Visit to a mine-clearance charity, which buys for five country teams

They lose people and months clearing farmland by hand. They want an unmanned tracked mine-clearing vehicle that works the soil over ahead of itself while the operator stands up to 1 km away. They would take 12 a year. The first must earn its keep next dry season, so it has to be repairable in a village yard.

**Clearing**
- Lane at least 2.3 m wide, and wider than its own tracks.
- 120 mm deep in baked ground. Some fields are soft and need 200 mm; a changeover in the field is acceptable.
- It meets anti-personnel mines of up to 250 g all day. What they damage must be cheap and quick to replace.

**Moving**
- 4 km/h between lanes, 20° banks, turning on the spot. Stones, dust and mud.
- An 8 h shift on one filling.
- If it dies in the field it is winched out, with a pull of up to its own weight. Their line ends in a 12 t bow shackle: 35 mm pin, 51 mm jaw.

**Transport**
- Their low-loader takes 3.0 m width, 6.5 m length, 3.0 m height with the aerial off, and 12 t.

**Control**
- The operator must see where he drives, day and night.
- A lost radio link, or a hand on the machine from behind, must stop tracks and tool. One welded contact must not defeat that.
- 24 V, to jump-start from their trucks.

**Service**
- One person opens whatever daily checks need: 20 kg a cover at most.

**Money and making**
- Works cost of 400,000 euros at most.
- We are a steel fabrication shop. Our cutting table takes 2,500 x 1,250 mm, and there is no money for forging dies or casting patterns.

---

## What the ground asks of the machine

I assume 10 t dry and 10.5 t filled, so 103 kN of weight. A 20° bank with 10% rolling drag needs 103 x (0.342 + 0.094) = 45 kN of pull. Turning on the spot is harder. With 2,450 mm of track on the ground, 2,170 mm between track centres and a friction of 0.7, each track must add 0.7 x 103 x 2.45 / 4 / 2.17 = 20 kN to about 5 kN of rolling drag.

## Flails, because mines break what they hit

A toothed tiller drum also works soil, but it must be pressed down by the machine's weight, and it takes each blast on a solid body. Chains with hammers give way, and one lost hammer is one small turned part. I choose flails.

There are 42, on paths 61 mm apart, with hammers 68 mm across. The swath is 41 x 61 + 68 = 2,569 mm, against 2,504 mm over the tracks. Two helices spread the blows round the turn. At 700 rpm the tips, on a radius of 502 mm, run at 37 m/s. A flail pulls about 5 kN: 1.4 kg of hammer at 0.45 m and 0.9 kg of chain at 0.29 m, times 73² rad²/s². The chain is 13 mm, grade 80.

Hammers 62 mm across would overlap by only 1 mm, and worn ones would leave strips. A mine left there can kill whoever farms the field. At 68 mm they overlap by 7 mm, and the end ones keep 10 mm to the arm plates. A gauge with a 64 mm slot comes with the machine: a hammer whose head passes through it is changed. At that limit the paths still overlap by 3 mm, and at most 6 mm of the hammer's length has gone.

Skids set the depth. With their soles flat, the rotor's axis stands 361 mm above the ground, so the hammers reach 501.8 - 361.4 = 140 mm. The skids bolt on by flanges, and each machine comes with a second pair for soft ground; the model shows the first.

Posts 60 mm shorter all round would reach only 193 mm, because the tool swings 2° further down and the soles then stand on their front ends. So the second pair has runners 40 mm high instead of 50, and posts of 83 mm behind and 30 mm in front instead of 130 and 95, cut 7.6° off square under the flanges. Beside the front bolts the runner's edges are ground back 3 mm, so that the bolts pass. These soles lie flat with the tool lowered by 42.6°. The axis then stands at 293 mm, and the hammers reach 501.8 - 292.9 = 209 mm.

## Keeping the blast away from the hull

The tool hangs on pivots under the nose. Lowered by 40°, it puts the rotor 1.4 m ahead of the hull. Behind the rotor stands a rolled shield of 12.7 mm wear steel with a chain curtain below it. The shield is 2,590 mm long, more than our table takes, so it is two halves. Belly, chin and nose are flat wear-steel plates, and the upper front has bolted armour.

Lift cylinders under the arms would face the mines. I put two in a trough 340 mm wide in the bow. Each pulls 1,861 mm² x 18 MPa = 33 kN, on a lever of at least 770 mm, which makes 51 kNm together. The tool, about 1.4 t, needs 21 kNm at most, even if all its weight sat at the rotor.

## Getting power to a rotor that moves up and down

A shaft from the engine would need joints at the pivot and a slip clutch. Oil needs only hoses with slack, runs both ways, and relief valves protect it in a jam. It costs about a quarter of the power.

The rotor's rated 1,380 Nm at 73 rad/s is 101 kW, or 135 kW at the engine. The fan takes 11 kW and creeping uphill about 13 kW (45 kN at 0.22 m/s, plus losses). That makes 159 kW of the diesel's 200; at the rotor's peak, 201 kW, the controller must slow the tracks.

One motor and belt would have to pass the rotor's peak of 1,820 Nm x 73 = 133 kW, and the belt is rated for 130. So each arm has a 105 cc motor and a 14M belt, 38 to 60 teeth, in a closed case. The drum runs in sealed spherical roller bearings. The right one is located and the left floats 4 mm each way; 50 K of warming lengthens the drum by only about 1.5 mm.

## Tracks that pull, and where their motors fit

The same 105 cc motor drives each sprocket through a 30:1 final drive. Buying four of one motor serves the cost aim. At 8 kNm rated and a pitch radius of 263 mm, a track pulls 30 kN; at 13 kNm peak, 49 kN. That covers the climb and the 25 kN turn. A turn on the spot while facing up the bank would take about 42 kN. The drive can give that, but the soil can't: at a friction of 0.7 one track grips with 0.7 x 103 x 0.94 / 2 = 34 kN.

Rear sprockets would sit further from the mines. But the motors reach in to 445 mm from the centreline, and the cooler and the air that leaves it need the tail out to 560 mm. The sprockets go in front. The engine and cooler sit behind the middle and balance the tool.

## Springs across the whole hull

Rigid track rollers would be cheaper, but at 4 km/h over crater edges each knock would go straight into tanks and electronics. I accept the cost of ten swing arms with 87 mm of upward travel.

Each has a torsion bar in 42CrMo4, 39.5 mm thick, working over about 1,600 mm: 209 Nm a degree. A front bar is twisted 13° at rest and 34° at the rubber stop. That is 7.1 kNm, and 16T/(πd³) = 587 MPa. A bar of half the length and the same rate would be 33 mm thick and see 990 MPa. So the bars cross the hull, and the left wheels stand 114 mm behind the right ones.

## Parts that twelve machines can pay for

Most structure is S355 plate, cut, folded and welded. The hull's long sides are butt-welded from two plates to suit the table. With no dies or patterns, wheel pans and sprocket dishes are spun, two like halves back to back, and the bars are turned with their heads left standing. Wheels and idlers share one turned hub. Tracks, final drives, engine, pumps and cylinders are bought.

The large covers for daily checks are 6.35 mm aluminium. The largest weighs 14 kg; in steel it would be 41 kg.

## Stopping without trust in any one contact

Two force-guided relays in series feed every valve coil and the engine's run input. Either rear button, or a lost link, drops both. Pumps then go to neutral, spring-applied brakes close and the engine stops. The operator's reset works only if both relays have released, so a welded contact shows itself.

Looms run along the upper walls, with a grommet at each wall. The rotor motors' hoses leave through the nose above the pivots and hang in loops long enough for the whole lift.

## Putting it together and reaching it again

The hull is welded and painted first. Then come arms and bars, left side first because the right arms cover the left bars' anchors, followed by drives, idlers, wheels and tracks. Tanks go in through the engine hatch, then engine, gearbox and pumps as one pack. The electrical tray is built on the bench. The tool is pinned on last but for covers and mast. For transport a bolt through each arm locks the raised tool.

## Check against the brief

- **Lane:** met, 2,569 mm for the 2,300 asked, but only 32 mm beyond each track. In curves a track can leave the swath, so it must turn on cleared ground.
- **Depth, baked ground:** the hammers reach 140 mm on flat ground, and 134 mm at their wear limit. Whether they break baked soil that deep is to be tested.
- **Depth, soft ground:** 209 mm on flat ground with the second pair of skids, and 203 mm at the hammers' wear limit. But each 10 mm that the tracks sink deeper than the skids takes about 2.5 mm, so 200 mm isn't shown. The sinking is to be measured and the skids made to suit.
- **250 g mines:** to be tested. Flails and skids unbolt; a way to replace the welded shield is still missing.
- **Speed:** met. 51 rpm x 13 x 126 mm gives 5 km/h for the 4 asked.
- **Bank and turning:** met for pull, one at a time. Facing up a 20° bank it can't turn on the spot, for want of grip; whether they need that is to be asked. Even with its weight at roof height, 1.69 m, it would tip sideways only at 33°. Oil pick-up at 20° is to be tested.
- **Shift:** the fuel tank takes about 330 litres up to its filler neck, and the feed pipe reaches about 305 of them. At 34 l/h (130 kW average) these last about 9 h; to be tested. Above 38 l/h the tank must grow.
- **Winching:** met at the eye for a pull in line, 103 kN over 2 x 36 x 38 mm, 38 MPa in shear, where S355 yields at about 200. The eye's welds and a pull from the side must still be calculated. The eyes are 38 mm thick with 38 mm holes, which suits the shackle. Towing it free is missed: the brakes can't be released from the tail.
- **Low-loader:** met for size: 2.85 of 3.0 m wide, 5.8 of 6.5 m long, 2.49 of 3.0 m high without the aerial. Mass is 10.5 of 12 t by estimate, to be weighed.
- **Range and sight:** the radio is rated for 2 km, with driving, thermal and rear cameras; to be tested on site. At night the thermal camera looks forward only, so a lamp beside the rear camera lights the way back. Its 1,500 lm in a 60° cone are 1,780 cd. From 1.45 m up that puts 2.5 lux on flat ground 10 m away, and the camera needs 1 lux.
- **Stop:** the circuit meets it on paper. Run-down time is to be tested.
- **24 V:** met, with a jump socket in the tail. The battery poles are 0.9 m down under the service hatch, where a clamp that slips can arc and burn a hand. A lead with the plug and two clamps for the truck's batteries comes with the machine.
- **Covers:** met, 14 of 20 kg.
- **Village yard:** not shown; a hoist for the 0.9 t power pack and a tool list are needed.
- **Stones, dust, mud:** to be tested.
- **Cost and delivery:** not shown; parts, hours and delivery times must be set against 400,000 euros and the next dry season. Common motors and hubs, spun dishes and the absence of dies serve the cost aim.

The brake release and motor bypass at the tail aren't in the model yet. Weak spots, all open and to be settled before release:
- The skids run outside the swath, on unworked ground. A blast there is to be tested; if it takes more than the skid, the depth must be set from inside the swath.
- On the soft-ground skids the arm plates clear the ground by only 33 mm. Where the skids sink further than that, the plates drag. Their corners under the cross tube must be cut higher.
- The front bars rely on shot peening and presetting, which we must buy in. Their hardness and fatigue life at 587 MPa are still to be worked out.
- The brakes lock a dead machine. Someone must reach the sprockets to disconnect them, or the winch drags it. The ground beside the tracks is unworked, so the brakes must be released and the travel motors bypassed from the tail, and on a bank only with the tail uphill on a taut winch line. With the tail downhill the machine stays braked and is dragged down, with 103 x (0.7 x 0.94 - 0.342) = 33 kN. Still to be worked out are a hand pump in the tail, its lines to both brakes, and a valve across each travel circuit that opens from there and can't be left open unseen. Without them the winch drags the machine braked: 0.7 x 103 = 72 kN on the level, but 103 x (0.7 x 0.94 + 0.342) = 103 kN up a 20° bank, which is all the pull there is.

design.py (build123d, millimetres) builds the pieces and their assembly, and ends with product, the parts list, where each made piece names the folder of its shop programs. Its other words: bodies: what moves as one, the first standing still; joins: how the copies of a body hold; joints: a tree, each at 0 in the pose drawn; stops: copies that meet at the end of a range; loops: pins that close a linkage; couples: gears, screws, belts and cables; rolls: how it runs on the floor; springs: their two ends; cables: drawn only; order: each copy with the way it comes from, and how far; show: about six seconds of the product at work; along: threaded on before the wire is fixed; digs: goes into the ground; yearly: how many are made in a year; spec: the ratings, loads, sizes and flows of such a product; drives: what moves each axis; tools: tool points with their payload. Part 1 of 6:

FILE: design.py
"""Unmanned tracked mine flail. x forward, y to the left, z up; millimetres and degrees."""
import math

from build123d import *


# ---------------------------------------------------------------- stock
T1, T3, T5, T6, T8, T10, T13, T16, T19, T25, T38, T51 = 0.91, 3.04, 4.76, 6.35, 7.94, 9.53, 12.7, 15.88, 19.05, 25.4, 38.1, 50.8  # inch plate
BEND_R = {T3: 6, T5: 10, T6: 15, T10: 25, T13: 40}  # inside radius on the brake
CLEAR = {3: 3.2, 5: 5.5, 6: 6.6, 8: 9, 10: 11, 12: 13.5, 16: 17.5, 20: 22}  # clearance holes
PRESS, TIGHT = 0.03, 0.09  # interference on the diameter: bearing rings against a shoulder; bushes, seals and plugs
WELD_GAP = 0.4  # round a boss that is welded into a cut hole
BUSH_PLAY = 0.18  # off a shaft that runs in pressed bushes; pressing closes their bores by 0.08
FINISH_CUT, TORCH_STOCK = 0.3, 2  # left for machining on a turned face and on a torch-cut one
SIDES = {-1: "right", 1: "left"}


def polar(radius, angle, centre=(0, 0)):
    return (centre[0] + radius * math.cos(math.radians(angle)), centre[1] + radius * math.sin(math.radians(angle)))


def heading(a, b):
    return math.degrees(math.atan2(b[1] - a[1], b[0] - a[0]))


def bolt_circle(diameter, count, centre=(0, 0), start=0):
    return [polar(diameter / 2, start + 360 * k / count, centre) for k in range(count)]


def grid(xs, ys):
    return [(x, y) for x in xs for y in ys]


def four(along, across, centre=(0, 0)):
    return grid((centre[0] - along / 2, centre[0] + along / 2), (centre[1] - across / 2, centre[1] + across / 2))


def spaced(first, last, count):
    return [first + (last - first) * k / (count - 1) for k in range(count)]


def rectangle(x0, x1, y0, y1, radius=0):
    return [(x0, y0, radius), (x1, y0, radius), (x1, y1, radius), (x0, y1, radius)]


def tapered_slot(length, r0, r1):
    """The corners of two circles joined by their tangents: radius r0 at the origin, r1 at that length along x."""
    taper = math.asin((r0 - r1) / length)
    ends = [(x, (r0 - x * math.sin(taper)) / math.cos(taper), r) for x, r in ((-r0, r0), (length + r1, r1))]
    return [(x, s * y, r) for s in SIDES for x, y, r in ends[::-s]]


def tan(angle):
    return math.tan(math.radians(angle))


def pitch_radius(pitch, teeth):
    return pitch / 2 / math.sin(math.pi / teeth)


# ---------------------------------------------------------------- hull
HULL_Y, ROOF_Z, SPONSON_Z, BELLY_Z = 1300, 1690, 1125, 400
TAIL_X, NOSE_X = -2230, 1910
TUB_Y = 825
SEAM_X = -58  # long plates are butt-welded here to suit the cutting table
TUB_IN, HULL_IN, CEILING_Z, SHELF_Z = TUB_Y - T13, HULL_Y - T10, ROOF_Z - T10, SPONSON_Z + T10
BELLY_X, BELLY_L, DRAIN, DRAIN_D = -1710, 1090, (700, 0), 22
TAIL_FOLD = [(TAIL_X, SPONSON_Z), (TAIL_X, 600), (-1870, BELLY_Z), (BELLY_X, BELLY_Z)]
NOSE = [(BELLY_X + 3 * BELLY_L, BELLY_Z), (NOSE_X, 580), (NOSE_X, SPONSON_Z)]  # flat plates of wear steel, which face the blast
OPENING_Y, OPENINGS = 580, [(-2020, 280), (430, 1010)]  # engine bay and control bay
HATCH_LAP, HATCH_Y, HATCH_BOLT_Y, GASKET_T, SQUEEZED = 42, 622, 602, 5, 3.5
SPACER_D = {5: 8, 10: 16}  # rings in the gaskets, which the screws clamp
DOOR_EDGE, GRIP_L, GRIP_W, HATCH_GRIP_Y = 20, 130, 80, 300  # flush grips
LONG_DOOR, LONG_DOOR_X, ENGINE_DOOR_Y, FILTER_DOOR_Y, LONG_DOOR_PITCH = (1200, 480), -1010, 270, 1045, 530
SIDE_DOOR, SIDE_DOOR_X, SIDE_DOOR_Y = (520, 640), (295, 1515), 965
LONG_DOOR_SCREWS = grid((-LONG_DOOR_PITCH, 0, LONG_DOOR_PITCH), [s * (LONG_DOOR[1] / 2 - DOOR_EDGE) for s in SIDES])
SIDE_DOOR_SCREWS = four(*[size - 2 * DOOR_EDGE for size in SIDE_DOOR])
INTAKE, INTAKE_X, SCREEN_T, SCREEN_SLOT, SCREEN_PITCH = (440, 370), 325, 1.5, 3, 5
TOW_EYE_Z, TOW_EYE_REACH, TOW_EYE_R, TOW_EYE_HOLE = (860, 1020), 65, 55, 38  # tail and nose, 150 kN each, for a 12 t shackle
REAR_FOLD = [(OPENINGS[0][0], ROOF_Z), (-2130, ROOF_Z), (TAIL_X, 1557), (TAIL_X, SPONSON_Z)]
KNEE, GLACIS_LEAN = (NOSE_X, 1413), 23.5
BROW_X = NOSE_X - (ROOF_Z - KNEE[1]) * tan(GLACIS_LEAN)
GLACIS_L = math.dist(KNEE, (BROW_X, ROOF_Z))
FRONT_FOLD = [(NOSE_X, SPONSON_Z), KNEE, polar(GLACIS_L - polar(T10, GLACIS_LEAN)[0], 90 + GLACIS_LEAN, KNEE)]
TROUGH_Y, TROUGH_X, NOTCH_X = 170, 1120, 1290
FRONT_W = HULL_IN - TROUGH_Y - T10
ARMOUR_BOLT_SPAN, ARMOUR_ROWS, GLACIS_ROWS = 1010, (50, 240), (50, 250)
LOUVRE_Z, LOUVRE_H, LOUVRES = 1295, 282, [(-1292, 283), (-573, 407)]  # rear edge and width of each group
SLATS, SLAT_W, SLAT_TILT, CHEEK_W = 14, 20, 42, 20
GRILLE_Z, GRILLE_H, GRILLE_W, GRILLE_SLATS = 1170, 310, 1000, 10
PLACARD_L, PLACARD_H, PLACARD_Z = 930, 460, 1218
BEARER_X, BEARER_W, BEARER_H, BEARER_L = (-1420, -720, -300, 320, 470, 970), 101.6, 127, 2 * TUB_Y - 60
DECK_Z = BELLY_Z + T16 + BEARER_H
MOUNT_Y, MOUNT_BOLTS, DECK_BOLT_Y = 300, [(0, -70), (0, 70)], (450, 750)
FAN_WALL_X, FIREWALL_X, BULKHEAD_Z = -1770, 380, 440
LOOM, UPPER_LOOM, LOOM_D = (1200, 1570), (1200, 1605), 8  # y and z of the two cables along each upper wall
GROMMET_WALL, GROMMET_LIP, PIN_HOLE_D = 4, 2, 82
SKIRT_Z, SKIRT_TOP, SKIRT_PITCH, SKIRT_GAP = 765, 1121, 953, 5
SKIRT_SEAMS = [-2158 + k * SKIRT_PITCH for k in range(4)]
SKIRT_ROWS, SKIRT_EDGE, SKIRT_MID_X, SKIRT_TIP_X = (930, 1047), 28, 1303, 1810
SKIRT_TAIL = [(-2347, SKIRT_TOP), (-2397, 830), (-2275, SKIRT_Z)]
MUDGUARD_FOLD = [(TAIL_X, SPONSON_Z + T5), (SKIRT_TAIL[0][0] + 2, SPONSON_Z + T5), SKIRT_TAIL[1]]
MUDGUARD_W = HULL_Y - T5 - TUB_Y
STOP_BUTTON, KEY_SWITCH = (800, 1400), (680, 1400)  # y and z on the rear plates
REAR_LAMP, JUMP_SOCKET = (-1080, 1450), (-1040, 1320)  # the socket's cables use the spare tailpipe hole in the right fan wall wing
JUMP_NECK, JUMP_POLE, JUMP_SCREWS = 60, 15, [(-42, 0), (42, 0)]
REAR_CAMERA_Y, REAR_CAMERA_Z, REAR_CABLE_Z = -1225, 1325, 1200
REAR_CAMERA_HALF, REAR_CAMERA_SCREWS = 50, [(-75, -25), (-75, 40)]

# ---------------------------------------------------------------- running gear
TRACK_Y, TRACK_PITCH, TRACK_W, LINK_W, KNUCKLE_R, GROUSER, HORN_H, HORN_W = 1085, 126, 334, 270, 18, 6, 80, 34
WHEEL_D, WHEEL_X, TYRE_GIVE = 500, (-1305, -655, -5, 570, 1145), 0.4
WHEEL_Z = GROUSER + 2 * KNUCKLE_R + WHEEL_D / 2 - TYRE_GIVE
SWING_L, SWING_Z, SWING_Y, SWING_BUMP, SWING_W, SWING_BOSS = 280, 480, TUB_Y + 66, 21, 106, 130
SWING_DROOP = math.degrees(math.asin((SWING_Z - WHEEL_Z) / SWING_L))
SWING_LEAD = polar(SWING_L, SWING_DROOP)[0]
BUMP_TILT = SWING_DROOP - SWING_BUMP + math.degrees(math.asin((SWING_BOSS - SWING_W) / 2 / SWING_L))  # the arm's upper flank at full bump
BUMP_AT = polar(SWING_W / 2, 90 + BUMP_TILT, polar(SWING_L, 180 + SWING_DROOP - SWING_BUMP, (0, SWING_Z)))  # where it meets its stop, x from the pivot
BUMP_H, BUMP_Y = 50, TUB_Y + 75
SWING_CLAMPS = [(70, 0), (150, 0)]  # holes that hold the arm on the mill
SPINDLE_D, SPINDLE_BAR, SPINDLE_AF, SPINDLE_BEVEL, SPINDLE_LIP, BUSH_OD, BUSH_L, BUSH_FLANGE = 70, 88.9, 75, 20, 4.5, 80, 50, 5
HOUSING_D, HOUSING_Y, HOUSING_L = 101.6, TUB_Y - 110, 170.8
KEEPER_Z, KEEPER_Y, KEEPER_D, KEEPER_POST_D = SWING_Z + 88, SWING_Y + T38 + 0.5, 76, 38.1
STAGGER = HOUSING_D + T13  # the left wheels stand further back; a floor frame lies between the two housings
FRAME_H, WEB_DEPTH, WEB_OFFSETS, DOUBLER_Z, ROLLER_PAD_D = 120, 120, (-40, 106), (1250, 1595), 150  # stiffeners
BAR_D, BAR_TAPER, BAR_FILLET, BAR_MODULE, BAR_TEETH = 39.5, 15, 80, 1, 48  # torsion bar: body, run-outs, splined heads
SOCKET_L, SOCKET_PLAY, PLUG_D, PLUG_L = 62, 0.1, 52, 12
ANCHOR_D, ANCHOR_Y, ANCHOR_PLUG_D, SPLINE_MODULE, SPLINE_TEETH = 82.55, TUB_Y + 5, 65, 1.25, 49
SPINDLE_Y = HOUSING_Y - BUSH_FLANGE
SPINDLE_L = SWING_Y + T38 - SPINDLE_Y
BAR_L = SWING_Y + T38 + ANCHOR_Y - 2 * PLUG_L - 0.6
BAR_HEAD_R = BAR_MODULE * (BAR_TEETH / 2 + 1)
BAR_NECK = SOCKET_L + (BAR_HEAD_R - BAR_D / 2) / tan(BAR_TAPER)
CENTRE_HOLE = [(0, 0), (4.25, 0), (2, 3.9), (2, 7.4), (0, 8.6)]  # radius and depth, DIN 332 A 4 x 8.5
BAR_CENTRES = [[(r, -depth) for r, depth in CENTRE_HOLE], [(r, depth - BAR_L) for r, depth in CENTRE_HOLE]]
DAMPED, DAMPER_ON_ARM, DAMPER_TOP, DAMPER_EYE_W = (0, 3), 190, (-70, 832), 26  # top eye: x from the arm's pivot, z
DAMPER_CLOSED, DAMPER_STROKE = 415, 100
DAMPER_Y = (TUB_Y + SWING_Y) / 2
DAMPER_FOOT = polar(DAMPER_ON_ARM, 180 + SWING_DROOP, (0, SWING_Z))
STUD_D, STUD_SPIGOT = 20, 25
STUD_COLLAR = DAMPER_Y - TUB_Y - DAMPER_EYE_W / 2 - 0.2
STUD_GROOVE = STUD_COLLAR + DAMPER_EYE_W + 0.4
# Hub sizes run outboard from the track's middle plane.
HUB_PILOT, HUB_FLANGE, HUB_BACK, HUB_FRONT, HUB_BACK_D = 130, 225, -108, 62, 140
HUB_FACE = -T38 / 2 - T6
INNER_TAPER, OUTER_TAPER, CUP_SEATS = (70, 110, 25, 19), (55, 90, 23, 17.5), (-60, 25)  # ISO 355 bearings 32014 and 32011: bore, outside, width, cup
HUB_SEAL, CAP_SPIGOT_L, CAP_O_RING, CAP_GROOVE, OIL_PLUG_D = (85, 110, 13), 8, (85, 2.5), (86, -5.5, 3.15), 10  # groove: diameter, start, width
AXLE_SPIGOT, AXLE_NECK, IDLER_SPIGOT, AXLE_D, AXLE_BEVEL, AXLE_THREAD, AXLE_END = 65, 82, 100, 107.95, 8, 50, 62
AXLE_NUT_AT, SEAL_AT = CUP_SEATS[1] + OUTER_TAPER[2], CUP_SEATS[0] - INNER_TAPER[2] - HUB_SEAL[2] - 1
AXLE_SHOULDER = AXLE_NUT_AT - 3.15
WHEEL_BOLTS, CAP_SCREWS, CAP_FLANGE, CAP_H = bolt_circle(184, 8, start=12), bolt_circle(110, 6), 8, 38
PAN_R = 223
PAN_MANDREL = [(HUB_PILOT / 2 + 0.2, 0), (125, 0, 60), (PAN_R, 5, 12), (PAN_R, 125)]
TYRE_W, TYRE_AT = 106, 70
IDLER_X, IDLER_Z, IDLER_D, IDLER_RIM_W, IDLER_SPOKES, IDLER_RIB = -1955, 682, 580, 106, 6, (40, 50)
IDLER_WINDOW = [(172, -22, 8), (215, -58, 8), (255, -48, 8), (255, 48, 8), (215, 58, 8), (172, 22, 8)]
SLIDER_L, SLIDER_H, SLIDER_PLAY, SLIDER_CLAMPS = 360, 190, 0.35, [(-110, 0), (110, 0)]  # the two holes hold it on the mill
RAIL_X, RAIL_L, RAIL_W, RAIL_LIP, RAIL_WALL = -2175, 510, 73.025, 47.625, 20.637
ADJUSTER_X, ADJUSTER_L, ADJUSTER_AXIS, ADJUSTER_RAM = -1660, 210, 34, 50
ADJUSTER_BOLTS = four(150, 104, (ADJUSTER_L / 2, 0))
ROLLER_X, ROLLER_Z, ROLLER_D, ROLLER_RIM, ROLLER_W = (-905, 355), 840, 270, 240, 70
ROLLER_OFFSET = (HORN_W + ROLLER_W) / 2 + 4  # a roller runs on each side of the track's horns
ROLLER_AXLE_D, ROLLER_BORE, ROLLER_SEAT, ROLLER_BEARING_W = 63.5, 40, 80, 30.2  # bearing 3208
SPROCKET, SPROCKET_TEETH, SPROCKET_TIP, SPROCKET_RING_Y = (1675, 700), 13, 298, 143
SPROCKET_R = pitch_radius(TRACK_PITCH, SPROCKET_TEETH)
SPROCKET_PILOT, SPROCKET_BOLTS, DISH_R = 140, bolt_circle(200, 12), 210
DISH_MANDREL = [(SPROCKET_PILOT / 2 + 0.2, 0), (132, 0, 18), (DISH_R, 105, 30), (DISH_R, SPROCKET_RING_Y + T25 - T10)]
DISH_WINDOW = rectangle(162, 199, -48, 48, 12)
DISH_CLAMPS = bolt_circle(236, 4, start=45)  # holes that hold the dish on the mill
GUARD_OD, GUARD_ID, GUARD_HOLES = 665, 575, 39
DRIVE_PILOT, DRIVE_SEAT_D, DRIVE_SEAT_T, DRIVE_FACE_Y, DRIVE_FLANGE, DRIVE_PAD_Y = 240, 350, 30, TUB_Y + 12, 22, TUB_Y - 130
DRIVE_BOLTS, DRIVE_RATIO = bolt_circle(290, 12, start=15), 30
SAE_C_PILOT, SAE_C_SQUARE, SAE_C_FLANGE = 127, 114.5, 18  # SAE J744 C, four bolts
SAE_C_BOLTS = four(SAE_C_SQUARE, SAE_C_SQUARE)
MOTOR_L, MOTOR_SHAFT, MOTOR_SHAFT_L, MOTOR_KEY, MOTOR_PORT = 250, 35, 85, (10, 20.5), (-90, 24, 210)  # key: width, top

# ---------------------------------------------------------------- tool, as it stands raised
ROTOR = (2990, 1384)
PIVOT, LIFT_RANGE = (1750, 430), [-46, 0]  # under the nose, so that the skids come down flat on the ground
ARM_Y, CASE_W = 1295, 96
CASE_Y, LID_Y = ARM_Y + T19, ARM_Y + T19 + CASE_W + SQUEEZED
CASE_HEEL, CASE_TOE, CASE_BACK = (2314, 680), (3275, 1352), (2031, 1040)
CASE_TOP = [(3205, 1478, 200), (3020, 1587, 190), (2160, 1146, 300)]
CASE_REAR = [(2052, 860, 260), (2160, 712, 200)]
CASE = [CASE_HEEL, CASE_TOE, *CASE_TOP, CASE_BACK, *CASE_REAR]
CASE_SLOPE = heading(CASE_HEEL, CASE_TOE)
LID_SCREW_SPOTS = [(0, 0.1), (0, 0.3), (0, 0.52), (0, 0.75), (1, 0.3), (3, 0.23), (3, 0.55), (3, 0.88), (5, 0.2), (7, 0.4)]  # edge, share of its length
LID_SCREWS = [polar(20 if k else 24, heading(a, b) + 90, polar(share * math.dist(a[:2], b[:2]), heading(a, b), a)) for k, share in LID_SCREW_SPOTS for a, b in [(CASE[k], CASE[(k + 1) % len(CASE)])]]
LID_BOSS_D = 22.225
LOCK_HOLE, LOCK_HOLE_D, LOCK_STOW, CARRIER_BOLT = (2003, 1128), 24, (2068, 1135), (2530, 785)
CROSS_TUBE, CROSS_TUBE_D = (2440, 745), 139.7
SHIELD, SHIELD_R, SHIELD_FROM, SHIELD_ARC = (2850, 1320), 512, 142, 92
SHIELD_STRAP_W, SHIELD_BOLT_Y = 90, 1240
SHIELD_BOLTS = [angle for from_edge in spaced(7, 31, 4) for angle in (from_edge, SHIELD_ARC - from_edge)]
STAY_W, STAY_FOOT, STAY_ON_SHIELD = 10, (2095, 1125), 161
PIVOT_Y, PIVOT_D, PIVOT_SEAT, PIVOT_BOSS, PIN_HEAD, SHIM_T = 420, 50, 60, 50, 8, 3
NOSE_SLOPE, PIVOT_ARM_ANGLE, PIVOT_WEB_FROM = heading(*NOSE[:2]), heading(PIVOT, CROSS_TUBE), 150
NOSE_VEE = T13 * tan(45 - NOSE_SLOPE / 2)  # the plates' inner edges meet, which leaves a vee for the weld
LUG_H = polar(math.dist(NOSE[0], PIVOT), NOSE_SLOPE - heading(NOSE[0], PIVOT))[1]
LUG_CLAMPS = [(-75, 35), (75, 35)]  # holes that hold the lug on the mill
PIVOT_RIB_Y = T51 / 2 + BUSH_FLANGE + SHIM_T + 0.4
PIVOT_GRIP = 2 * (PIVOT_RIB_Y + T19)
RIB_FRONT = [(2533, 650, 90), (2533, 960), (2400, 1450)]
RAM_FOOT, RAM_ANGLE, RAM_Y, RAM_PIN, RAM_EYE_W, RAM_PLAY = (1188, 1510), -3, 75, 35, 35, 3
RAM_BORE, RAM_ROD, RAM_CLOSED, RAM_STROKE, RAM_PORTS, RAM_PORT_H = 63, 40, 1010, 750, (79, 160), 56
LEVER = polar(RAM_CLOSED, RAM_ANGLE, RAM_FOOT)  # the closed cylinders line up the transport lock
RAM_LUG_Y = (RAM_Y - RAM_EYE_W / 2 - RAM_PLAY - T16, RAM_Y + RAM_EYE_W / 2 + RAM_PLAY)
RAM_GRIP = 2 * (RAM_LUG_Y[1] + T16)
SENSOR, SENSOR_SCREWS = (2340, 900), [(0, -36), (0, 36)]
SENSOR_CABLE_Y = PIVOT_Y + 70
SKID_HEEL, SKID_SLOPE, SKID_H, POST_D, POST_X = (2985, 908), 40, 50, 47.625, (65, 460)
POST_BOLTS = four(56, 68)  # on these skids the tool digs 140; a pair with lower runners and shorter posts bolts on for 209
SKID = [(0, 0, 20), (515, 0, 20), (594, 92, 6), (574, 106, 6), (497, SKID_H, 10), (20, SKID_H, 10), (-106, 104, 6), (-120, 90, 6)]
CURTAIN, CURTAIN_PITCH, CURTAIN_SLOTS, CURTAIN_BAY, CURTAIN_ROD, CURTAIN_HOLE = (2552, 878), 30, 83, 8, 12.7, 14
CURTAIN_ROD_L, CURTAIN_WIRE, COLLAR_W = 2 * ARM_Y + 22, 7, 11
BELT_PITCH, BELT_TEETH, BELT_W, PULLEY_TEETH, BELT_CENTRES, BELT_ANGLE, BELT_Y = 14, 160, 68, (38, 60), 775.45, 31, CASE_Y + 57  # ISO 13050 14M
BELT_BACK, BELT_LAND, BELT_TOOTH = 2.8, 1.4, [(-4.2, 0), (-2.2, 5.8), (2.2, 5.8), (4.2, 0)]  # from the cords; tooth: along the belt, height
PULLEY_R = [teeth * BELT_PITCH / math.tau for teeth in PULLEY_TEETH]
ROTOR_MOTOR = polar(-BELT_CENTRES, BELT_ANGLE, ROTOR)
MOTOR_PILOT, MOTOR_PLATE, MOTOR_WINDOW = SAE_C_PILOT + 0.05, (-115, 98, -125, 125), (-102, 85, -76, 76)  # along the belt and across it, from the motor's axis
SLIDE_BOLTS, SLIDE_TRAVEL, JACK_X, JACK_L = four(110, 206), 20, 112, 25  # the motor slides back to tension the belt
DRUM_D, DRUM_WALL, DRUM_Y, DRUM_COLLAR_D = 273.05, 12.7, 1290, 305
END_DISC_Y, END_DISC_T, STUB_FLANGE_D, STUB_FLANGE_T, STUB_PILOT, STUB_BOLTS = 1235, 30, 150, 20, 80, bolt_circle(122, 8)
DISC_CLAMPS = bolt_circle(210, 2)  # holes that hold the disc on the mill and vent the drum for welding; they are sealed last
ROTOR_BORE, ROTOR_SEAT, ROTOR_BEARING_W, ROTOR_SEAL, ROTOR_FLOAT = 80, 140, 40, (90, 110, 12), 4  # sealed bearing BS2-2216
STUB_END_D, STUB_KEY, STUB_KEY_H, STUB_KEY_L = 70, (20, 39.5), 12, 56  # DIN 6885 key: width, top
STUB_END_L, STUB_TIP_Y = 62, BELT_Y + 34
STUB_KEY_Y = STUB_TIP_Y - STUB_END_L / 2
CARTRIDGE_D, CARTRIDGE_FLANGE, CARTRIDGE_BOLTS = 165, 218, bolt_circle(192, 6)
FLAILS, FLAIL_PITCH, FLAIL_STEP, FLAIL_FIRST = 42, 61, 8.8, 80  # two helices; degrees from one path to the next
FLAIL_PATHS, EAR_SPOT_D = [(k - (FLAILS - 1) / 2) * FLAIL_PITCH for k in range(FLAILS)], 8
LUG_R, EAR_R, EAR_LEAN, EAR_GAP, FLAIL_PIN = 185, 25, 27, 17.3, 16
BALANCE_Y, BALANCE_CHORD, BALANCE_ANGLE = 1150, 66, {-1: -96, 1: 75}  # weights in each end of the drum cancel the helices' couple
TRIM_R, TRIM_ARC, STUB_LAND = 90, 90, 2
FLAIL_WIRE, FLAIL_LINK_W, FLAIL_LINKS = 13, 46, (75, 36, 36, 36, 50)
FLAIL_L = sum(FLAIL_LINKS) - FLAIL_PIN - 0.2
HAMMER_D, HAMMER_SHANK, HAMMER_TOP, HAMMER_L, HAMMER_SLOT, HAMMER_THROAT = 68, 46, 24, 100, 15, 27

# ---------------------------------------------------------------- power pack and electrics
CRANK_Z, ENGINE_X, FLYWHEEL_X, PAD_X, ENGINE_MOUNT_H, ENGINE_FOOT = 860, -1560, -520, -320, 60, 16
SAE_3_PILOT, SAE_3_BOLTS = 409.6, bolt_circle(428.6, 12, start=15)  # SAE J617 No. 3
SAE_A_PILOT, SAE_A_BOLTS = 82.55, [(-53.2, 0), (53.2, 0)]  # SAE J744 A
TRAVEL_PADS, ROTOR_PAD, TRAVEL_PUMP_L, ROTOR_PUMP_L, GEAR_PUMP_L = [(-170, 1020), (170, 1020)], (0, 760), 280, 340, 130
FAN_Z, FAN_D, FAN_X = 1100, 740, -1710
COOLER_BOLTS = four(1000, 800, (0, FAN_Z))
COOLANT_FILLER = (FAN_WALL_X - 65, 0)
DUCT_X, CAN_Y, CAN_Z, CAN_D, CAN_L, CAN_FOOT = -1000, 1040, 1320, 300, 600, 6
CAN_X = {-1: -800, 1: -1200}  # air cleaner and silencer
CAN_BOLTS, TAILPIPE_D, BELLOWS_L, CUFF_L = four(CAN_L + 60, 200), 88.9, 180, 50
TAILPIPE_L = CAN_X[1] - CAN_L / 2 - BELLOWS_L - TAIL_X + 50
TANK_W, TANK_H, TANK_FOOT, TANK_Z = 400, 940, 35, DECK_Z + T10
TANK_Y = sum(DECK_BOLT_Y) / 2
FUEL_L, OIL_L = [BEARER_X[3] - BEARER_X[k] - 2 * TANK_FOOT for k in (1, 2)]
FUEL_FOLD, OIL_FOLD = [[(-length / 2, TANK_W / 2 - T5), (-length / 2, -TANK_W / 2), (length / 2, -TANK_W / 2)] for length in (FUEL_L, OIL_L)]
TANK_TOP, TANK_PORT_Y, TANK_PORT_H, FILLER_X = TANK_Z + TANK_H + T5, 500, 20, 155
HAND_HOLE_D, COVER_SCREWS = 150, bolt_circle(180, 2)
FILLERS = [*grid([FILLER_X], (-TANK_PORT_Y, TANK_PORT_Y)), COOLANT_FILLER]
FUEL_PORTS, OIL_PORTS, FUEL_BAFFLES, OIL_BAFFLES = (-630, -530), (65, 245), (-360, -40), (30,)  # the oil returns ahead of its baffle and is drawn behind it
SUCTION = {"left": (-195, 720), "right": (-148, 625), "rotor": (-100, 720), "gear": (-5, 760)}  # x and z of each pump's cock
TANK_DRAIN, COCK_D, COCK_L, TANK_FACE_Y = (240, 582), 42, 70, TANK_Y - TANK_W / 2
CLEAN_OUT, CLEAN_OUT_D, CLEAN_OUT_BOLTS, FLAT_GASKET_T = (155, 740), 210, bolt_circle(182, 8), 2
TRAY_Z, TRAY_BOLTS = DECK_Z + T8, grid(BEARER_X[4:], (-DECK_BOLT_Y[0], DECK_BOLT_Y[0]))
BATTERY, BATTERY_L, BATTERY_W, BATTERY_H, POLE_X = (650, -378), 278, 175, 190, 110  # EN 50342 L3
STRAP_X, STRAP_W = BATTERY_L / 2 + 11, 50
STRAP_FOLD = [(-STRAP_X - 45, 0), (-STRAP_X, 0), (-STRAP_X, BATTERY_H), (STRAP_X, BATTERY_H), (STRAP_X, 0), (STRAP_X + 45, 0)]
STRAP_BOLTS = [(-STRAP_X - 31, 0), (STRAP_X + 31, 0)]
FUSE_BOX, VALVE_BLOCK, EXTINGUISHER, FOOT_T = (905, -310), (860, 315), (620, 400), 8
FOOT_BOLTS = [(0, -108), (0, 108)]
BOX_X, BOX_L, BOX_W, BOX_H, BOX_MOUNT_H = 720, 400, 300, 150, 30
BOX_Z = TRAY_Z + BOX_MOUNT_H
BOX_RIM = BOX_W / 2 + 32
BOX_FOLD = [(-BOX_RIM, BOX_H - T5), (-BOX_W / 2, BOX_H - T5), (-BOX_W / 2, 0), (BOX_W / 2, 0), (BOX_W / 2, BOX_H - T5), (BOX_RIM, BOX_H - T5)]
BOX_MOUNTS, BOX_SCREWS = four(330, 240), grid((-175, 0, 175), (11 - BOX_RIM, BOX_RIM - 11))
BOARD_X, BOARD_L, BOARD_W, BOARD_T, STANDOFF_H = -72, 130, 210, 1.6, 12
BOARD_HOLES = grid((-48, 48), (-99, 0, 99))
BOARD_Z = BOX_Z + T5 + STANDOFF_H
BOARD_PLUGS = {**{name: (6 - BOARD_L / 2, y) for name, y in zip(("right stop", "right pump", "rotor pump", "engine", "left pump", "left stop"), spaced(-75, 75, 6))},
               **{name: (BOARD_L / 2 - 6, y) for name, y in (("supply", -75), ("controller", -15), ("radio", 42), ("valves", 75))}}
MODULE_X, MODULE_L, MODULE_H, CONTROLLER_Y, RADIO_Y, MODULE_SCREWS = 85, 110, 75, -30, 65, [(-66, 0), (66, 0)]
GLAND_ROWS, GLAND_L = (610, 645, 680), 24

# ---------------------------------------------------------------- mast and pole
MAST_X, MAST_D, MAST_BOLTS, STOOL_L, STOOL_W, STOOL_H = 1165, 44.45, four(120, 70), 70, 150, 126
STOOL_FOLD = [(STOOL_W / 2, 0), (STOOL_W / 2, STOOL_H), (-STOOL_W / 2, STOOL_H), (-STOOL_W / 2, 0)]
MAST_Z, HEAD_Z, HEAD_X, HEAD_L, HEAD_W, HEAD_H = ROOF_Z + T6 + STOOL_H, 2290, 35, 225, 340, 102
MAST_L, MAST_WALL, THIN_WALL = HEAD_Z - T6 - MAST_Z, 3, 2
HEAD_FOLD = [(-HEAD_W / 2, HEAD_H), (-HEAD_W / 2, 0), (HEAD_W / 2, 0), (HEAD_W / 2, HEAD_H)]
HEAD_FACE_X, LENS_Y, LENS_D, LENS_Z = HEAD_X + HEAD_L / 2 - 22, (-126, -42, 42, 126), 46, 50
HEAD_SCREWS, HEAD_LID_SCREWS = four(56, 56), four(100, 280, (HEAD_X, 0))
HOOD_X, HOOD_L, HOOD_W, HOOD_H, HOOD_SCREWS = 50, 80, 130, 90, [(0, -35), (0, 35)]
HOOD_FOLD = [(HOOD_W / 2, 0), (HOOD_W / 2, HOOD_H), (-HOOD_W / 2, HOOD_H), (-HOOD_W / 2, 0)]
POLE, POLE_D, POLE_TOP, POLE_FOOT_H, POLE_SOCKET, POLE_BOLTS = (1130, 260), 41.275, 3810, 340, 50, bolt_circle(112, 4, start=45)
FLAG_L, FLAG_H, FLAG_Z, POLE_CAP_H = 720, 410, 3350, 5

# Circlips: groove diameter, thickness, groove width, width of the ring, height of the lugs, plier hole, gap, grams
SHAFT_CLIP = {20: (19, 1.2, 1.3, 2.6, 4, 2, 3.6, 1.3), 40: (37.5, 1.75, 1.85, 4.4, 6, 2.5, 5.6, 6), 80: (76.5, 2.5, 2.65, 7.4, 8.6, 3, 9.3, 28)}  # DIN 471
BORE_CLIP = {80: (83.5, 2.5, 2.65, 7, 8.5, 3, 10, 24)}  # DIN 472
HEXAGON = {5: (8, 3.5), 6: (10, 4), 8: (13, 5.3), 10: (16, 6.4), 12: (18, 7.5), 16: (24, 10), 20: (30, 12.5)}  # ISO 4017: across flats, head height


def swing_pivots(s):
    return [x + SWING_LEAD - STAGGER * (s > 0) for x in WHEEL_X]


def pin_screws(d, centre=(0, 0)):
    return bolt_circle(d + 22, 2, centre, 90)


def hatch_bolts(opening):
    x0, x1 = opening
    land = HATCH_BOLT_Y - OPENING_Y
    return grid(spaced(x0 + 20, x1 - 20, 2 + int((x1 - x0) / 500)), (-HATCH_BOLT_Y, HATCH_BOLT_Y)) + grid((x0 - land, x1 + land), (-350, 0, 350))


def roof_holes(x0, x1, y0, y1):
    return [(x, y) for opening in OPENINGS for x, y in hatch_bolts(opening) if x0 < x < x1 and y0 < y < y1]


def moved(spots, by):
    return [(x + by[0], y + by[1]) for x, y in spots]


def centred(size, centre=(0, 0), inset=0, radius=15):
    return [(x + centre[0], y + centre[1], r) for x, y, r in rectangle(inset - size[0] / 2, size[0] / 2 - inset, inset - size[1] / 2, size[1] / 2 - inset, radius)]


def beside_motor(along, up):
    """A place in the side view, from the rotor motor's axis along the belt and across it."""
    return polar(up, BELT_ANGLE + 90, polar(along, BELT_ANGLE, ROTOR_MOTOR))


# ---------------------------------------------------------------- hoses and cables
ROUTES = []  # diameter, finish, corners in the hull, then points with directions on a moving body


def route(d, *corners, finish="black rubber", then=()):
    ROUTES.append((d, finish, corners, then))


def crossings(x, y0, y1, z0=0, z1=ROOF_Z):
    """Diameter, y and z of each hose or cable that passes a wall standing across the hull at x."""
    return [(d, a[1], a[2]) for d, _, corners, _ in ROUTES for a, b in zip(corners, corners[1:]) if (a[0] - x) * (b[0] - x) < 0 and y0 < a[1] < y1 and z0 < a[2] < z1]


PORT_Z, PAD_Z, BRAKE_PORT_Y = TANK_TOP + TANK_PORT_H, BOARD_Z + BOARD_T + 4, DRIVE_PAD_Y + 40
MODULE_FRONT, RISER_X, LOW, MID, HIGH = BOX_X + MODULE_X + MODULE_L / 2, 440, *GLAND_ROWS


def from_board(plug, *corners):
    """From a plug on the board through corners (x, z) in that plug's plane."""
    x, y = BOARD_PLUGS[plug]
    return [(BOX_X + BOARD_X + x, y, PAD_Z), *[(cx, y, cz) for cx, cz in corners]]


def up_the_firewall(plug, z):
    return from_board(plug, (545, LOW), (RISER_X, LOW), (RISER_X, z))


def to_rotor_motor(s, sag, up, back=MOTOR_PORT[2]):
    """From the nose through a hanging loop, which has slack for the whole lift, into the motor's port face."""
    x, z = beside_motor(MOTOR_PORT[0], up)
    return [("tool", (sag[0], s * sag[1], sag[2]), (0, s, 0)), ("tool", (x, s * (CASE_Y - back), z), (1, 0, tan(BELT_ANGLE)))]


for s in SIDES:
    for k, y in ((1, 130), (-1, 210)):  # the two lines of each closed circuit: travel, then rotor
        port = (s * (DRIVE_PAD_Y - MOTOR_PORT[2]), SPROCKET[1] + k * MOTOR_PORT[1])
        route(30, (PAD_X + TRAVEL_PUMP_L, s * y, 1020), (1050 + k * 20, s * y, 1020), (1420 + k * 10, *port), (SPROCKET[0] + MOTOR_PORT[0], *port))
        route(30, (PAD_X + ROTOR_PUMP_L, s * y, 860), (1400 + k * 25, s * y, 860), (1740 + k * 25, s * (y + 400), 900 + k * 25), (NOSE_X + 10, s * (y + 400), 900 + k * 25),
              then=to_rotor_motor(s, (2090 + k * 25, 820, 600 - k * 15), -k * MOTOR_PORT[1]))
    route(16, (PAD_X + TRAVEL_PUMP_L, s * 170, 1075), (SPROCKET[0], s * 170, 1075), (SPROCKET[0], s * 170, 730), (SPROCKET[0], s * (DRIVE_PAD_Y - MOTOR_L), 730))  # case drain of the travel motor
    route(16, (PAD_X + ROTOR_PUMP_L, s * 170, 890), (1250, s * 170, 890), (1400, s * 200, 950), (1730, s * 570, 975), (NOSE_X + 10, s * 570, 975),
          then=to_rotor_motor(s, (2160, 850, 570), -MOTOR_PORT[1], MOTOR_PORT[2] - 30))  # and of the rotor motor
    for along, x, z0, z1 in zip(RAM_PORTS, (1045, 1010), (590, 640), (1614, 1648)):  # lift cylinders; as they tilt, their hoses slide in the grommets
        px, pz = polar(RAM_PORT_H, RAM_ANGLE + 90, polar(along, RAM_ANGLE, RAM_FOOT))
        y = VALVE_BLOCK[1] + 15 + s * 35
        route(16, (VALVE_BLOCK[0] + 70, y, z0), (x, y, z0), (x, y, 1150 + s * 30), (x, s * RAM_Y, 1400), (x, s * RAM_Y, z1), (TROUGH_X + 30, s * RAM_Y, z1),
              then=[(f"cylinder {SIDES[s]}", (px - z1 + pz, s * RAM_Y, z1), (1, 0, 0)), (f"cylinder {SIDES[s]}", (px, s * RAM_Y, pz), (0, 0, -1))])
    route(8, *up_the_firewall(SIDES[s] + " stop", LOOM[1]), (RISER_X, s * LOOM[0], LOOM[1]), (-2060, s * LOOM[0], LOOM[1]),
          (-2060, s * STOP_BUTTON[0], STOP_BUTTON[1]), (TAIL_X + 50, s * STOP_BUTTON[0], STOP_BUTTON[1]), finish="yellow plastic")  # stop button
    route(8, *up_the_firewall(SIDES[s] + " pump", 1200), (-100, s * 45, 1200), (-100, s * 170, 1200), (-100, s * 170, 1140))  # travel pump
    route(50, (ENGINE_X, s * 300, FAN_Z - s * 380), (FAN_WALL_X - 1, s * 300, FAN_Z - s * 380))  # coolant
    route(100, (DUCT_X, s * (CAN_Y - CAN_D / 2 - 30), CAN_Z), (DUCT_X, s * 350, CAN_Z), finish="steel" if s > 0 else "black rubber")  # exhaust, intake
    route(16, (FUSE_BOX[0] + 35, -320 + s * 20, TRAY_Z + 130), (FUSE_BOX[0] + 35, -320 + s * 20, 1240), (-640, -320 + s * 20, 1240), (-640, -320 + s * 20, 1000), finish="red plastic" if s > 0 else "black plastic")  # starter and alternator
    route(8, (MODULE_FRONT, CONTROLLER_Y + s * 45, LOW), (SPROCKET[0], CONTROLLER_Y + s * 45, LOW), (SPROCKET[0], s * 350, SPROCKET[1]), (SPROCKET[0], s * (DRIVE_PAD_Y - MOTOR_L), SPROCKET[1]))  # travel speed pickup
    route(10, (VALVE_BLOCK[0] + 70, VALVE_BLOCK[1] + s * 75, 570), (1520 + s * 20, VALVE_BLOCK[1] + s * 75, 570), (1520 + s * 20, s * BRAKE_PORT_Y, 570), (1520 + s * 20, s * BRAKE_PORT_Y, SPROCKET[1]),
          (SPROCKET[0] - 100, s * BRAKE_PORT_Y, SPROCKET[1]))  # brake release
route(20, (PAD_X + ROTOR_PUMP_L + GEAR_PUMP_L, 0, 785), (820, 0, 785), (820, 280, 785), (820, 280, TRAY_Z + 150))  # lift pressure
route(30, (900, 280, TRAY_Z + 150), (900, 280, 1640), (OIL_PORTS[1], 280, 1640), (OIL_PORTS[1], TANK_PORT_Y, 1640), (OIL_PORTS[1], TANK_PORT_Y, PORT_Z))  # lift return
for s, hand in SIDES.items():  # suction of each travel pump, the rotor pump and the gear pump, all below the oil level
    x, z = SUCTION[hand]
    route(30, (x, TANK_FACE_Y - COCK_L, z), (x, s * 200, z), (x, s * 200, 920))
x, z = SUCTION["rotor"]
route(36, (x, TANK_FACE_Y - COCK_L, z), (x, 105, z))
x, z = SUCTION["gear"]
route(30, (x, TANK_FACE_Y - COCK_L, z), (x, 270, z), (90, 100, z), (90, 38, z))
route(20, (-200, -80, 1060), (-200, 80, 1060))  # the other pumps' cases drain into the left travel pump's
route(20, (-200, 92, 857), (-200, 92, 924))
route(36, (-200, 160, 1140), (-200, 160, 1600), (FAN_WALL_X - 1, 160, 1600))  # from there to the oil cooler
route(36, (OIL_PORTS[0], TANK_PORT_Y, PORT_Z), (OIL_PORTS[0], TANK_PORT_Y, 1624), (FAN_WALL_X - 1, TANK_PORT_Y, 1624))  # and back to the tank
route(16, (EXTINGUISHER[0], EXTINGUISHER[1] - 20, 1045), (EXTINGUISHER[0], 320, 1045), (280, 320, 1045), (100, 320, 1300), (-680, 320, 1300), (-680, 135, 1300), finish="steel")  # extinguisher pipe to the engine
for x in FUEL_PORTS:  # fuel feed and return
    route(12, (x, -TANK_PORT_Y, PORT_Z), (x, -TANK_PORT_Y, 1600), (x - 250, -80, 1600), (x - 250, -80, 1520))
BATTERY_TOP, CELL_Y = TRAY_Z + BATTERY_H + 18, (BATTERY[1] - BATTERY_W / 2, BATTERY[1] + BATTERY_W / 2)
route(16, *[(BATTERY[0] - POLE_X, y, z) for y, z in ((CELL_Y[0], BATTERY_TOP), (CELL_Y[0], 820), (CELL_Y[1], 820), (CELL_Y[1], BATTERY_TOP))], finish="red plastic")  # series link
for y, to, colour in zip(CELL_Y, (-375, -260), ("black", "red")):  # minus and plus to the main contactor
    route(16, (BATTERY[0] + POLE_X, y, BATTERY_TOP), (BATTERY[0] + POLE_X, y, 820), (FUSE_BOX[0], to, 820), (FUSE_BOX[0], to, TRAY_Z + 130), finish=colour + " plastic")
route(8, (FUSE_BOX[0] - 35, -238, TRAY_Z + 130), (FUSE_BOX[0] - 35, -238, UPPER_LOOM[1]), (560, LOOM[0], UPPER_LOOM[1]), (-2020, LOOM[0], UPPER_LOOM[1]), (-2020, *KEY_SWITCH), (TAIL_X + 50, *KEY_SWITCH))  # master switch
route(6, *[(x, KEY_SWITCH[0] - 7.5, z) for x, z in ((TAIL_X + 50, KEY_SWITCH[1]), (-2130, KEY_SWITCH[1]), (-2130, 1540))],
      (-2130, REAR_LAMP[0], 1540), (-2130, *REAR_LAMP), (TAIL_X + 50, *REAR_LAMP))  # from there to the rear lamp
for k, colour in zip(SIDES, ("black", "red")):  # jump socket
    y, z = -342.5 + 22.5 * k, 1195 - JUMP_POLE * k
    route(16, (FUSE_BOX[0] - 35, y, TRAY_Z + 130), (FUSE_BOX[0] - 35, y, z), (310, y, z), (310, -1235, z), (-1300, -1235, z),
          *[(x, JUMP_SOCKET[0], JUMP_SOCKET[1] - JUMP_POLE * k) for x in (-1500, TAIL_X + 40)], finish=colour + " plastic")
route(8, *from_board("supply", (712, HIGH), (1000, HIGH)), (1000, -260, 650), (FUSE_BOX[0] + 55, -260, 650), finish="red plastic")  # 24 V to the board
route(8, *from_board("valves", (712, HIGH), (975, HIGH)), (975, 260, HIGH), (VALVE_BLOCK[0] + 70, 260, HIGH))  # lift, float and brake coils
route(8, *up_the_firewall("rotor pump", 950), (-20, -15, 950), (-20, -15, 900))  # rotor pump
route(8, *up_the_firewall("engine", 1300), (300, 15, 1300), (200, 80, 1300), (-600, 80, 1300))  # engine run input and CAN
route(8, (MODULE_FRONT, -45, LOW), (1200, -45, LOW), (1500, -45, 1010), (1740, -SENSOR_CABLE_Y, 1010), (NOSE_X + 10, -SENSOR_CABLE_Y, 1010),
      then=[("tool", (2120, -SENSOR_CABLE_Y, 1350), (1, 0, 0)), ("tool", (SENSOR[0] - 25, -SENSOR_CABLE_Y, SENSOR[1]), (1, 0, 0))])  # arm angle
route(8, (MODULE_FRONT, -15, LOW), (1200, -15, LOW), (1500, -15, 1050), (1760, -600, 1050), (NOSE_X + 10, -600, 1050),
      then=[("tool", (2210, -820, 590), (0, -1, 0)), ("tool", (ROTOR_MOTOR[0], MOTOR_L - CASE_Y, ROTOR_MOTOR[1]), (0, -1, 0))])  # rotor speed
route(8, (MODULE_FRONT, 15, MID), (980, 15, MID), (980, 15, 1130), (*EXTINGUISHER, 1130), (*EXTINGUISHER, TRAY_Z + 520))  # extinguisher
route(8, (MODULE_FRONT, 50, LOW), (1085, 50, LOW), (1085, 50, 1090), (1085, POLE[1], 1300), (1085, POLE[1], 1500), (*POLE, 1600), (*POLE, ROOF_Z))  # aerial
route(8, (MODULE_FRONT, 80, LOW), (1075, 80, LOW), (1075, 80, 1000), (1075, 0, 1150), (1075, 0, 1620), (MAST_X, 0, 1620), (MAST_X, 0, HEAD_Z + T3))  # mast cameras
route(8, (MODULE_FRONT, 50, MID), (985, 50, MID), (985, 50, UPPER_LOOM[1]), (600, -LOOM[0], UPPER_LOOM[1]), (-2120, -LOOM[0], UPPER_LOOM[1]), (-2120, REAR_CAMERA_Y, REAR_CABLE_Z), (TAIL_X - GLAND_L, REAR_CAMERA_Y, REAR_CABLE_Z))  # rear camera
route(16, (TAIL_X - GLAND_L, REAR_CAMERA_Y, REAR_CABLE_Z), (TAIL_X - 170, REAR_CAMERA_Y, REAR_CABLE_Z), (TAIL_X - 225, REAR_CAMERA_Y, 1270), (TAIL_X - 225, REAR_CAMERA_Y, 1370), (TAIL_X - 160, REAR_CAMERA_Y, 1370))  # its armoured lead outside
for module_plug in ("controller", "radio"):
    route(6, *from_board(module_plug, (MODULE_FRONT - MODULE_L, PAD_Z)))
route(6, (MAST_X + HOOD_X, 0, HEAD_Z + HEAD_H - 12), (MAST_X + HOOD_X, 0, HEAD_Z + HEAD_H + T3 + 12))  # thermal camera to the camera bar


def gland_spots(end):
    return [(y, z - BOX_Z) for _, y, z in crossings(BOX_X + end * BOX_L / 2, -BOX_W / 2, BOX_W / 2, BOX_Z, BOX_Z + BOX_H)]


# ---------------------------------------------------------------- sketches and features
def turn_at(a, p, b):
    """Degrees to the left at p, on the way from a to b."""
    return (heading(p, b) - heading(a, p) + 180) % 360 - 180


def corner(a, p, b):
    """The point p, or start, middle and end of the arc that rounds it with its third number."""
    if len(p) < 3 or not p[2]:
        return [tuple(p[:2])]
    turn = turn_at(a, p, b)
    left, back = math.copysign(90, turn), p[2] * tan(abs(turn) / 2)
    start = polar(-back, heading(a, p), p)
    return [start, polar(p[2], heading(a, p) - left + turn / 2, polar(p[2], heading(a, p) + left, start)), polar(back, heading(p, b), p)]


def outline(points, on=Plane.XY):
    """A sketch through corners (x, y) or (x, y, radius)."""
    corners = [corner(points[k - 1], p, points[(k + 1) % len(points)]) for k, p in enumerate(points)]
    with BuildSketch(on) as sketch:
        with BuildLine():
            for here, after in zip(corners, corners[1:] + corners[:1]):
                if len(here) == 3:
                    ThreePointArc(*here)
                if math.dist(here[-1], after[0]) > 1e-6:
                    Line(here[-1], after[0])
        make_face()
    return sketch.sketch


def half_section(points):
    """A sketch of (radius, z) corners, to revolve about z."""
    return outline(points, Plane.XZ)


def strip(points, t, on=Plane.XY):
    """The section of a bent sheet: the points run along one face, the metal lies to their left, a third number is the inside radius."""
    near, far = [points[0]], [polar(t, heading(*points[:2]) + 90, points[0])]
    for a, p, b in zip(points, points[1:], points[2:]):
        turn, radius = turn_at(a, p, b), p[2] if len(p) > 2 else BEND_R[t]
        near.append((*p[:2], radius + t * (turn > 0)))
        far.append((*polar(t / math.cos(math.radians(turn / 2)), heading(a, p) + 90 + turn / 2, p), radius + t * (turn < 0)))
    return outline([*near, points[-1], polar(t, heading(*points[-2:]) + 90, points[-1]), *far[::-1]], on)


def circles(d, spots=((0, 0),), on=Plane.XY, bore=0):
    with BuildSketch(on) as sketch:
        with Locations(*spots):
            Circle(d / 2)
            if bore:
                Circle(bore / 2, mode=Mode.SUBTRACT)
    return sketch.sketch


def hexagon(across_flats, on=Plane.XY):
    return outline(bolt_circle(across_flats / math.cos(math.pi / 6), 6), on)


def toothed(teeth, radius, seat, tip, flank):
    """A sprocket's outline: round seats on the pitch circle, straight flanks that open by the flank angle. The first seat lies on +x."""
    apex = radius - seat / math.sin(math.radians(flank))
    along, across = polar(apex, flank)
    half = heading((0, 0), polar(math.sqrt(tip ** 2 - across ** 2) - along, flank, (apex, 0)))
    return outline([p for k in range(teeth) for a in [360 * k / teeth] for p in (polar(tip, a - half), (*polar(apex, a), seat), polar(tip, a + half))])


def level(z):
    return Plane.XY.offset(z)


def across(x):
    """The plane at x, with y and z as its coordinates."""
    return Plane.YZ.offset(x)


def lengthwise(y):
    """The plane at y, with x and z as its coordinates; it faces -y."""
    return Plane.XZ.offset(-y)


def drill(d, spots, depth, on=Plane.XY):
    extrude(circles(d, spots, on), amount=depth, mode=Mode.SUBTRACT)


def window(points, depth, on=Plane.XY):
    extrude(outline(points, on), amount=depth, mode=Mode.SUBTRACT)

def groove(d0, d1, z, width):
    extrude(circles(max(d0, d1), on=level(z), bore=min(d0, d1)), amount=width, mode=Mode.SUBTRACT)


def shaft_groove(d, z):
    groove(SHAFT_CLIP[d][0], d + 1, z, SHAFT_CLIP[d][2])


def bore_groove(d, z):
    groove(BORE_CLIP[d][0], d - 1, z, BORE_CLIP[d][2])


CENTRE = [(0, 0)]


# ================================================================ hull


def make_belly_plate():
    with BuildPart() as piece:
        extrude(outline(rectangle(0, BELLY_L, -TUB_IN, TUB_IN)), amount=T16)
        drill(DRAIN_D, [DRAIN], T16)  # M22 x 1.5
    return piece.part


def make_floor_frame():
    with BuildPart() as piece:
        extrude(outline(rectangle(-TUB_IN, TUB_IN, 0, FRAME_H)), amount=T13)
        drill(50, CENTRE, T13)  # lets water through to the drains
    return piece.part


def make_idler_web():
    with BuildPart() as piece:
        extrude(outline(rectangle(TAIL_X + T13, FAN_WALL_X, TUB_IN - WEB_DEPTH, TUB_IN)), amount=T13)
    return piece.part


def make_roller_pad():
    with BuildPart() as piece:
        extrude(circles(ROLLER_PAD_D, bore=ROLLER_AXLE_D + WELD_GAP), amount=T13)
    return piece.part


def make_adjuster_stop():
    with BuildPart() as piece:
        extrude(outline(rectangle(ADJUSTER_L, ADJUSTER_L + 50, -66, 66, 5)), amount=T25)
    return piece.part


def make_nose_rib():
    with BuildPart() as piece:
        face, floor, (x0, z0) = NOSE_X - T13, BELLY_Z + T16, polar(T13, NOSE_SLOPE + 90, NOSE[0])
        heel, toe = [(x, z0 + (x - x0) * tan(NOSE_SLOPE)) for x in (x0 + 30, face - 30)]
        extrude(outline([(x0 - 100, floor + 30), (x0 - 100, floor), (x0 - 25, floor), heel, toe, (face, toe[1] + 50), (face, KNEE[1] - 20), (face - 40, KNEE[1] - 20),
                         (face - WEB_DEPTH, SPONSON_Z), (face - WEB_DEPTH, toe[1] + 70, 60)]), amount=T19)
    return piece.part


def make_tow_eye():
    with BuildPart() as piece:
        tip = TOW_EYE_REACH + TOW_EYE_R
        extrude(outline([(0, -95), (tip, -42, TOW_EYE_R), (tip, 42, TOW_EYE_R), (0, 95)]), amount=T38)
        drill(TOW_EYE_HOLE, [(TOW_EYE_REACH, 0)], T38)
    return piece.part


def make_trough_doubler():
    with BuildPart() as piece:
        extrude(outline(rectangle(-TROUGH_Y - T10, TROUGH_Y + T10, *DOUBLER_Z)), amount=T25)
    return piece.part


def make_tail_plate():
    with BuildPart() as piece:
        extrude(strip(TAIL_FOLD, T13), amount=TUB_IN, both=True)
    return piece.part


def make_chin_plate():
    with BuildPart() as piece:
        extrude(outline(rectangle(T13 * tan(NOSE_SLOPE), math.dist(*NOSE[:2]) - NOSE_VEE, -TUB_IN, TUB_IN)), amount=T13)
    return piece.part


def make_nose_plate():
    with BuildPart() as piece:
        extrude(outline(rectangle(-TUB_IN, TUB_IN, NOSE[1][1] + NOSE_VEE, SPONSON_Z)), amount=T13)
        for d, y, z in crossings(NOSE_X, -TUB_IN, TUB_IN):
            drill(d + 2 * GROMMET_WALL, [(y, z)], T13)
    return piece.part


def tub_side(s, front):
    with BuildPart() as piece:
        fold, radius = (NOSE, T13) if front else (TAIL_FOLD[-2::-1], BEND_R[T13] + T13)
        def here(spots):
            return [p for p in spots if (p[0] > SEAM_X) == front]
        extrude(outline([(SEAM_X, SPONSON_Z), (SEAM_X, BELLY_Z), *[(*p, radius) for p in fold[:2]], fold[2]]), amount=T13)
        drill(HOUSING_D + WELD_GAP, here(grid(swing_pivots(s), [SWING_Z])), T13)
        drill(ANCHOR_D + WELD_GAP, here(grid(swing_pivots(-s), [SWING_Z])), T13)
        drill(ROLLER_AXLE_D + WELD_GAP, here(grid(ROLLER_X, [ROLLER_Z])), T13)
        drill(STUD_SPIGOT + WELD_GAP, here([(swing_pivots(s)[k] + DAMPER_TOP[0], DAMPER_TOP[1]) for k in DAMPED]), T13)
        if front:
            drill(DRIVE_SEAT_D + WELD_GAP, [SPROCKET], T13)
        else:
            drill(12, moved(ADJUSTER_BOLTS, (ADJUSTER_X, IDLER_Z)), T13)
    return piece.part


def make_tub_side_right_rear():
    return tub_side(-1, False)


def make_tub_side_right_front():
    return tub_side(-1, True)


def make_tub_side_left_rear():
    return tub_side(1, False)


def make_tub_side_left_front():
    return tub_side(1, True)
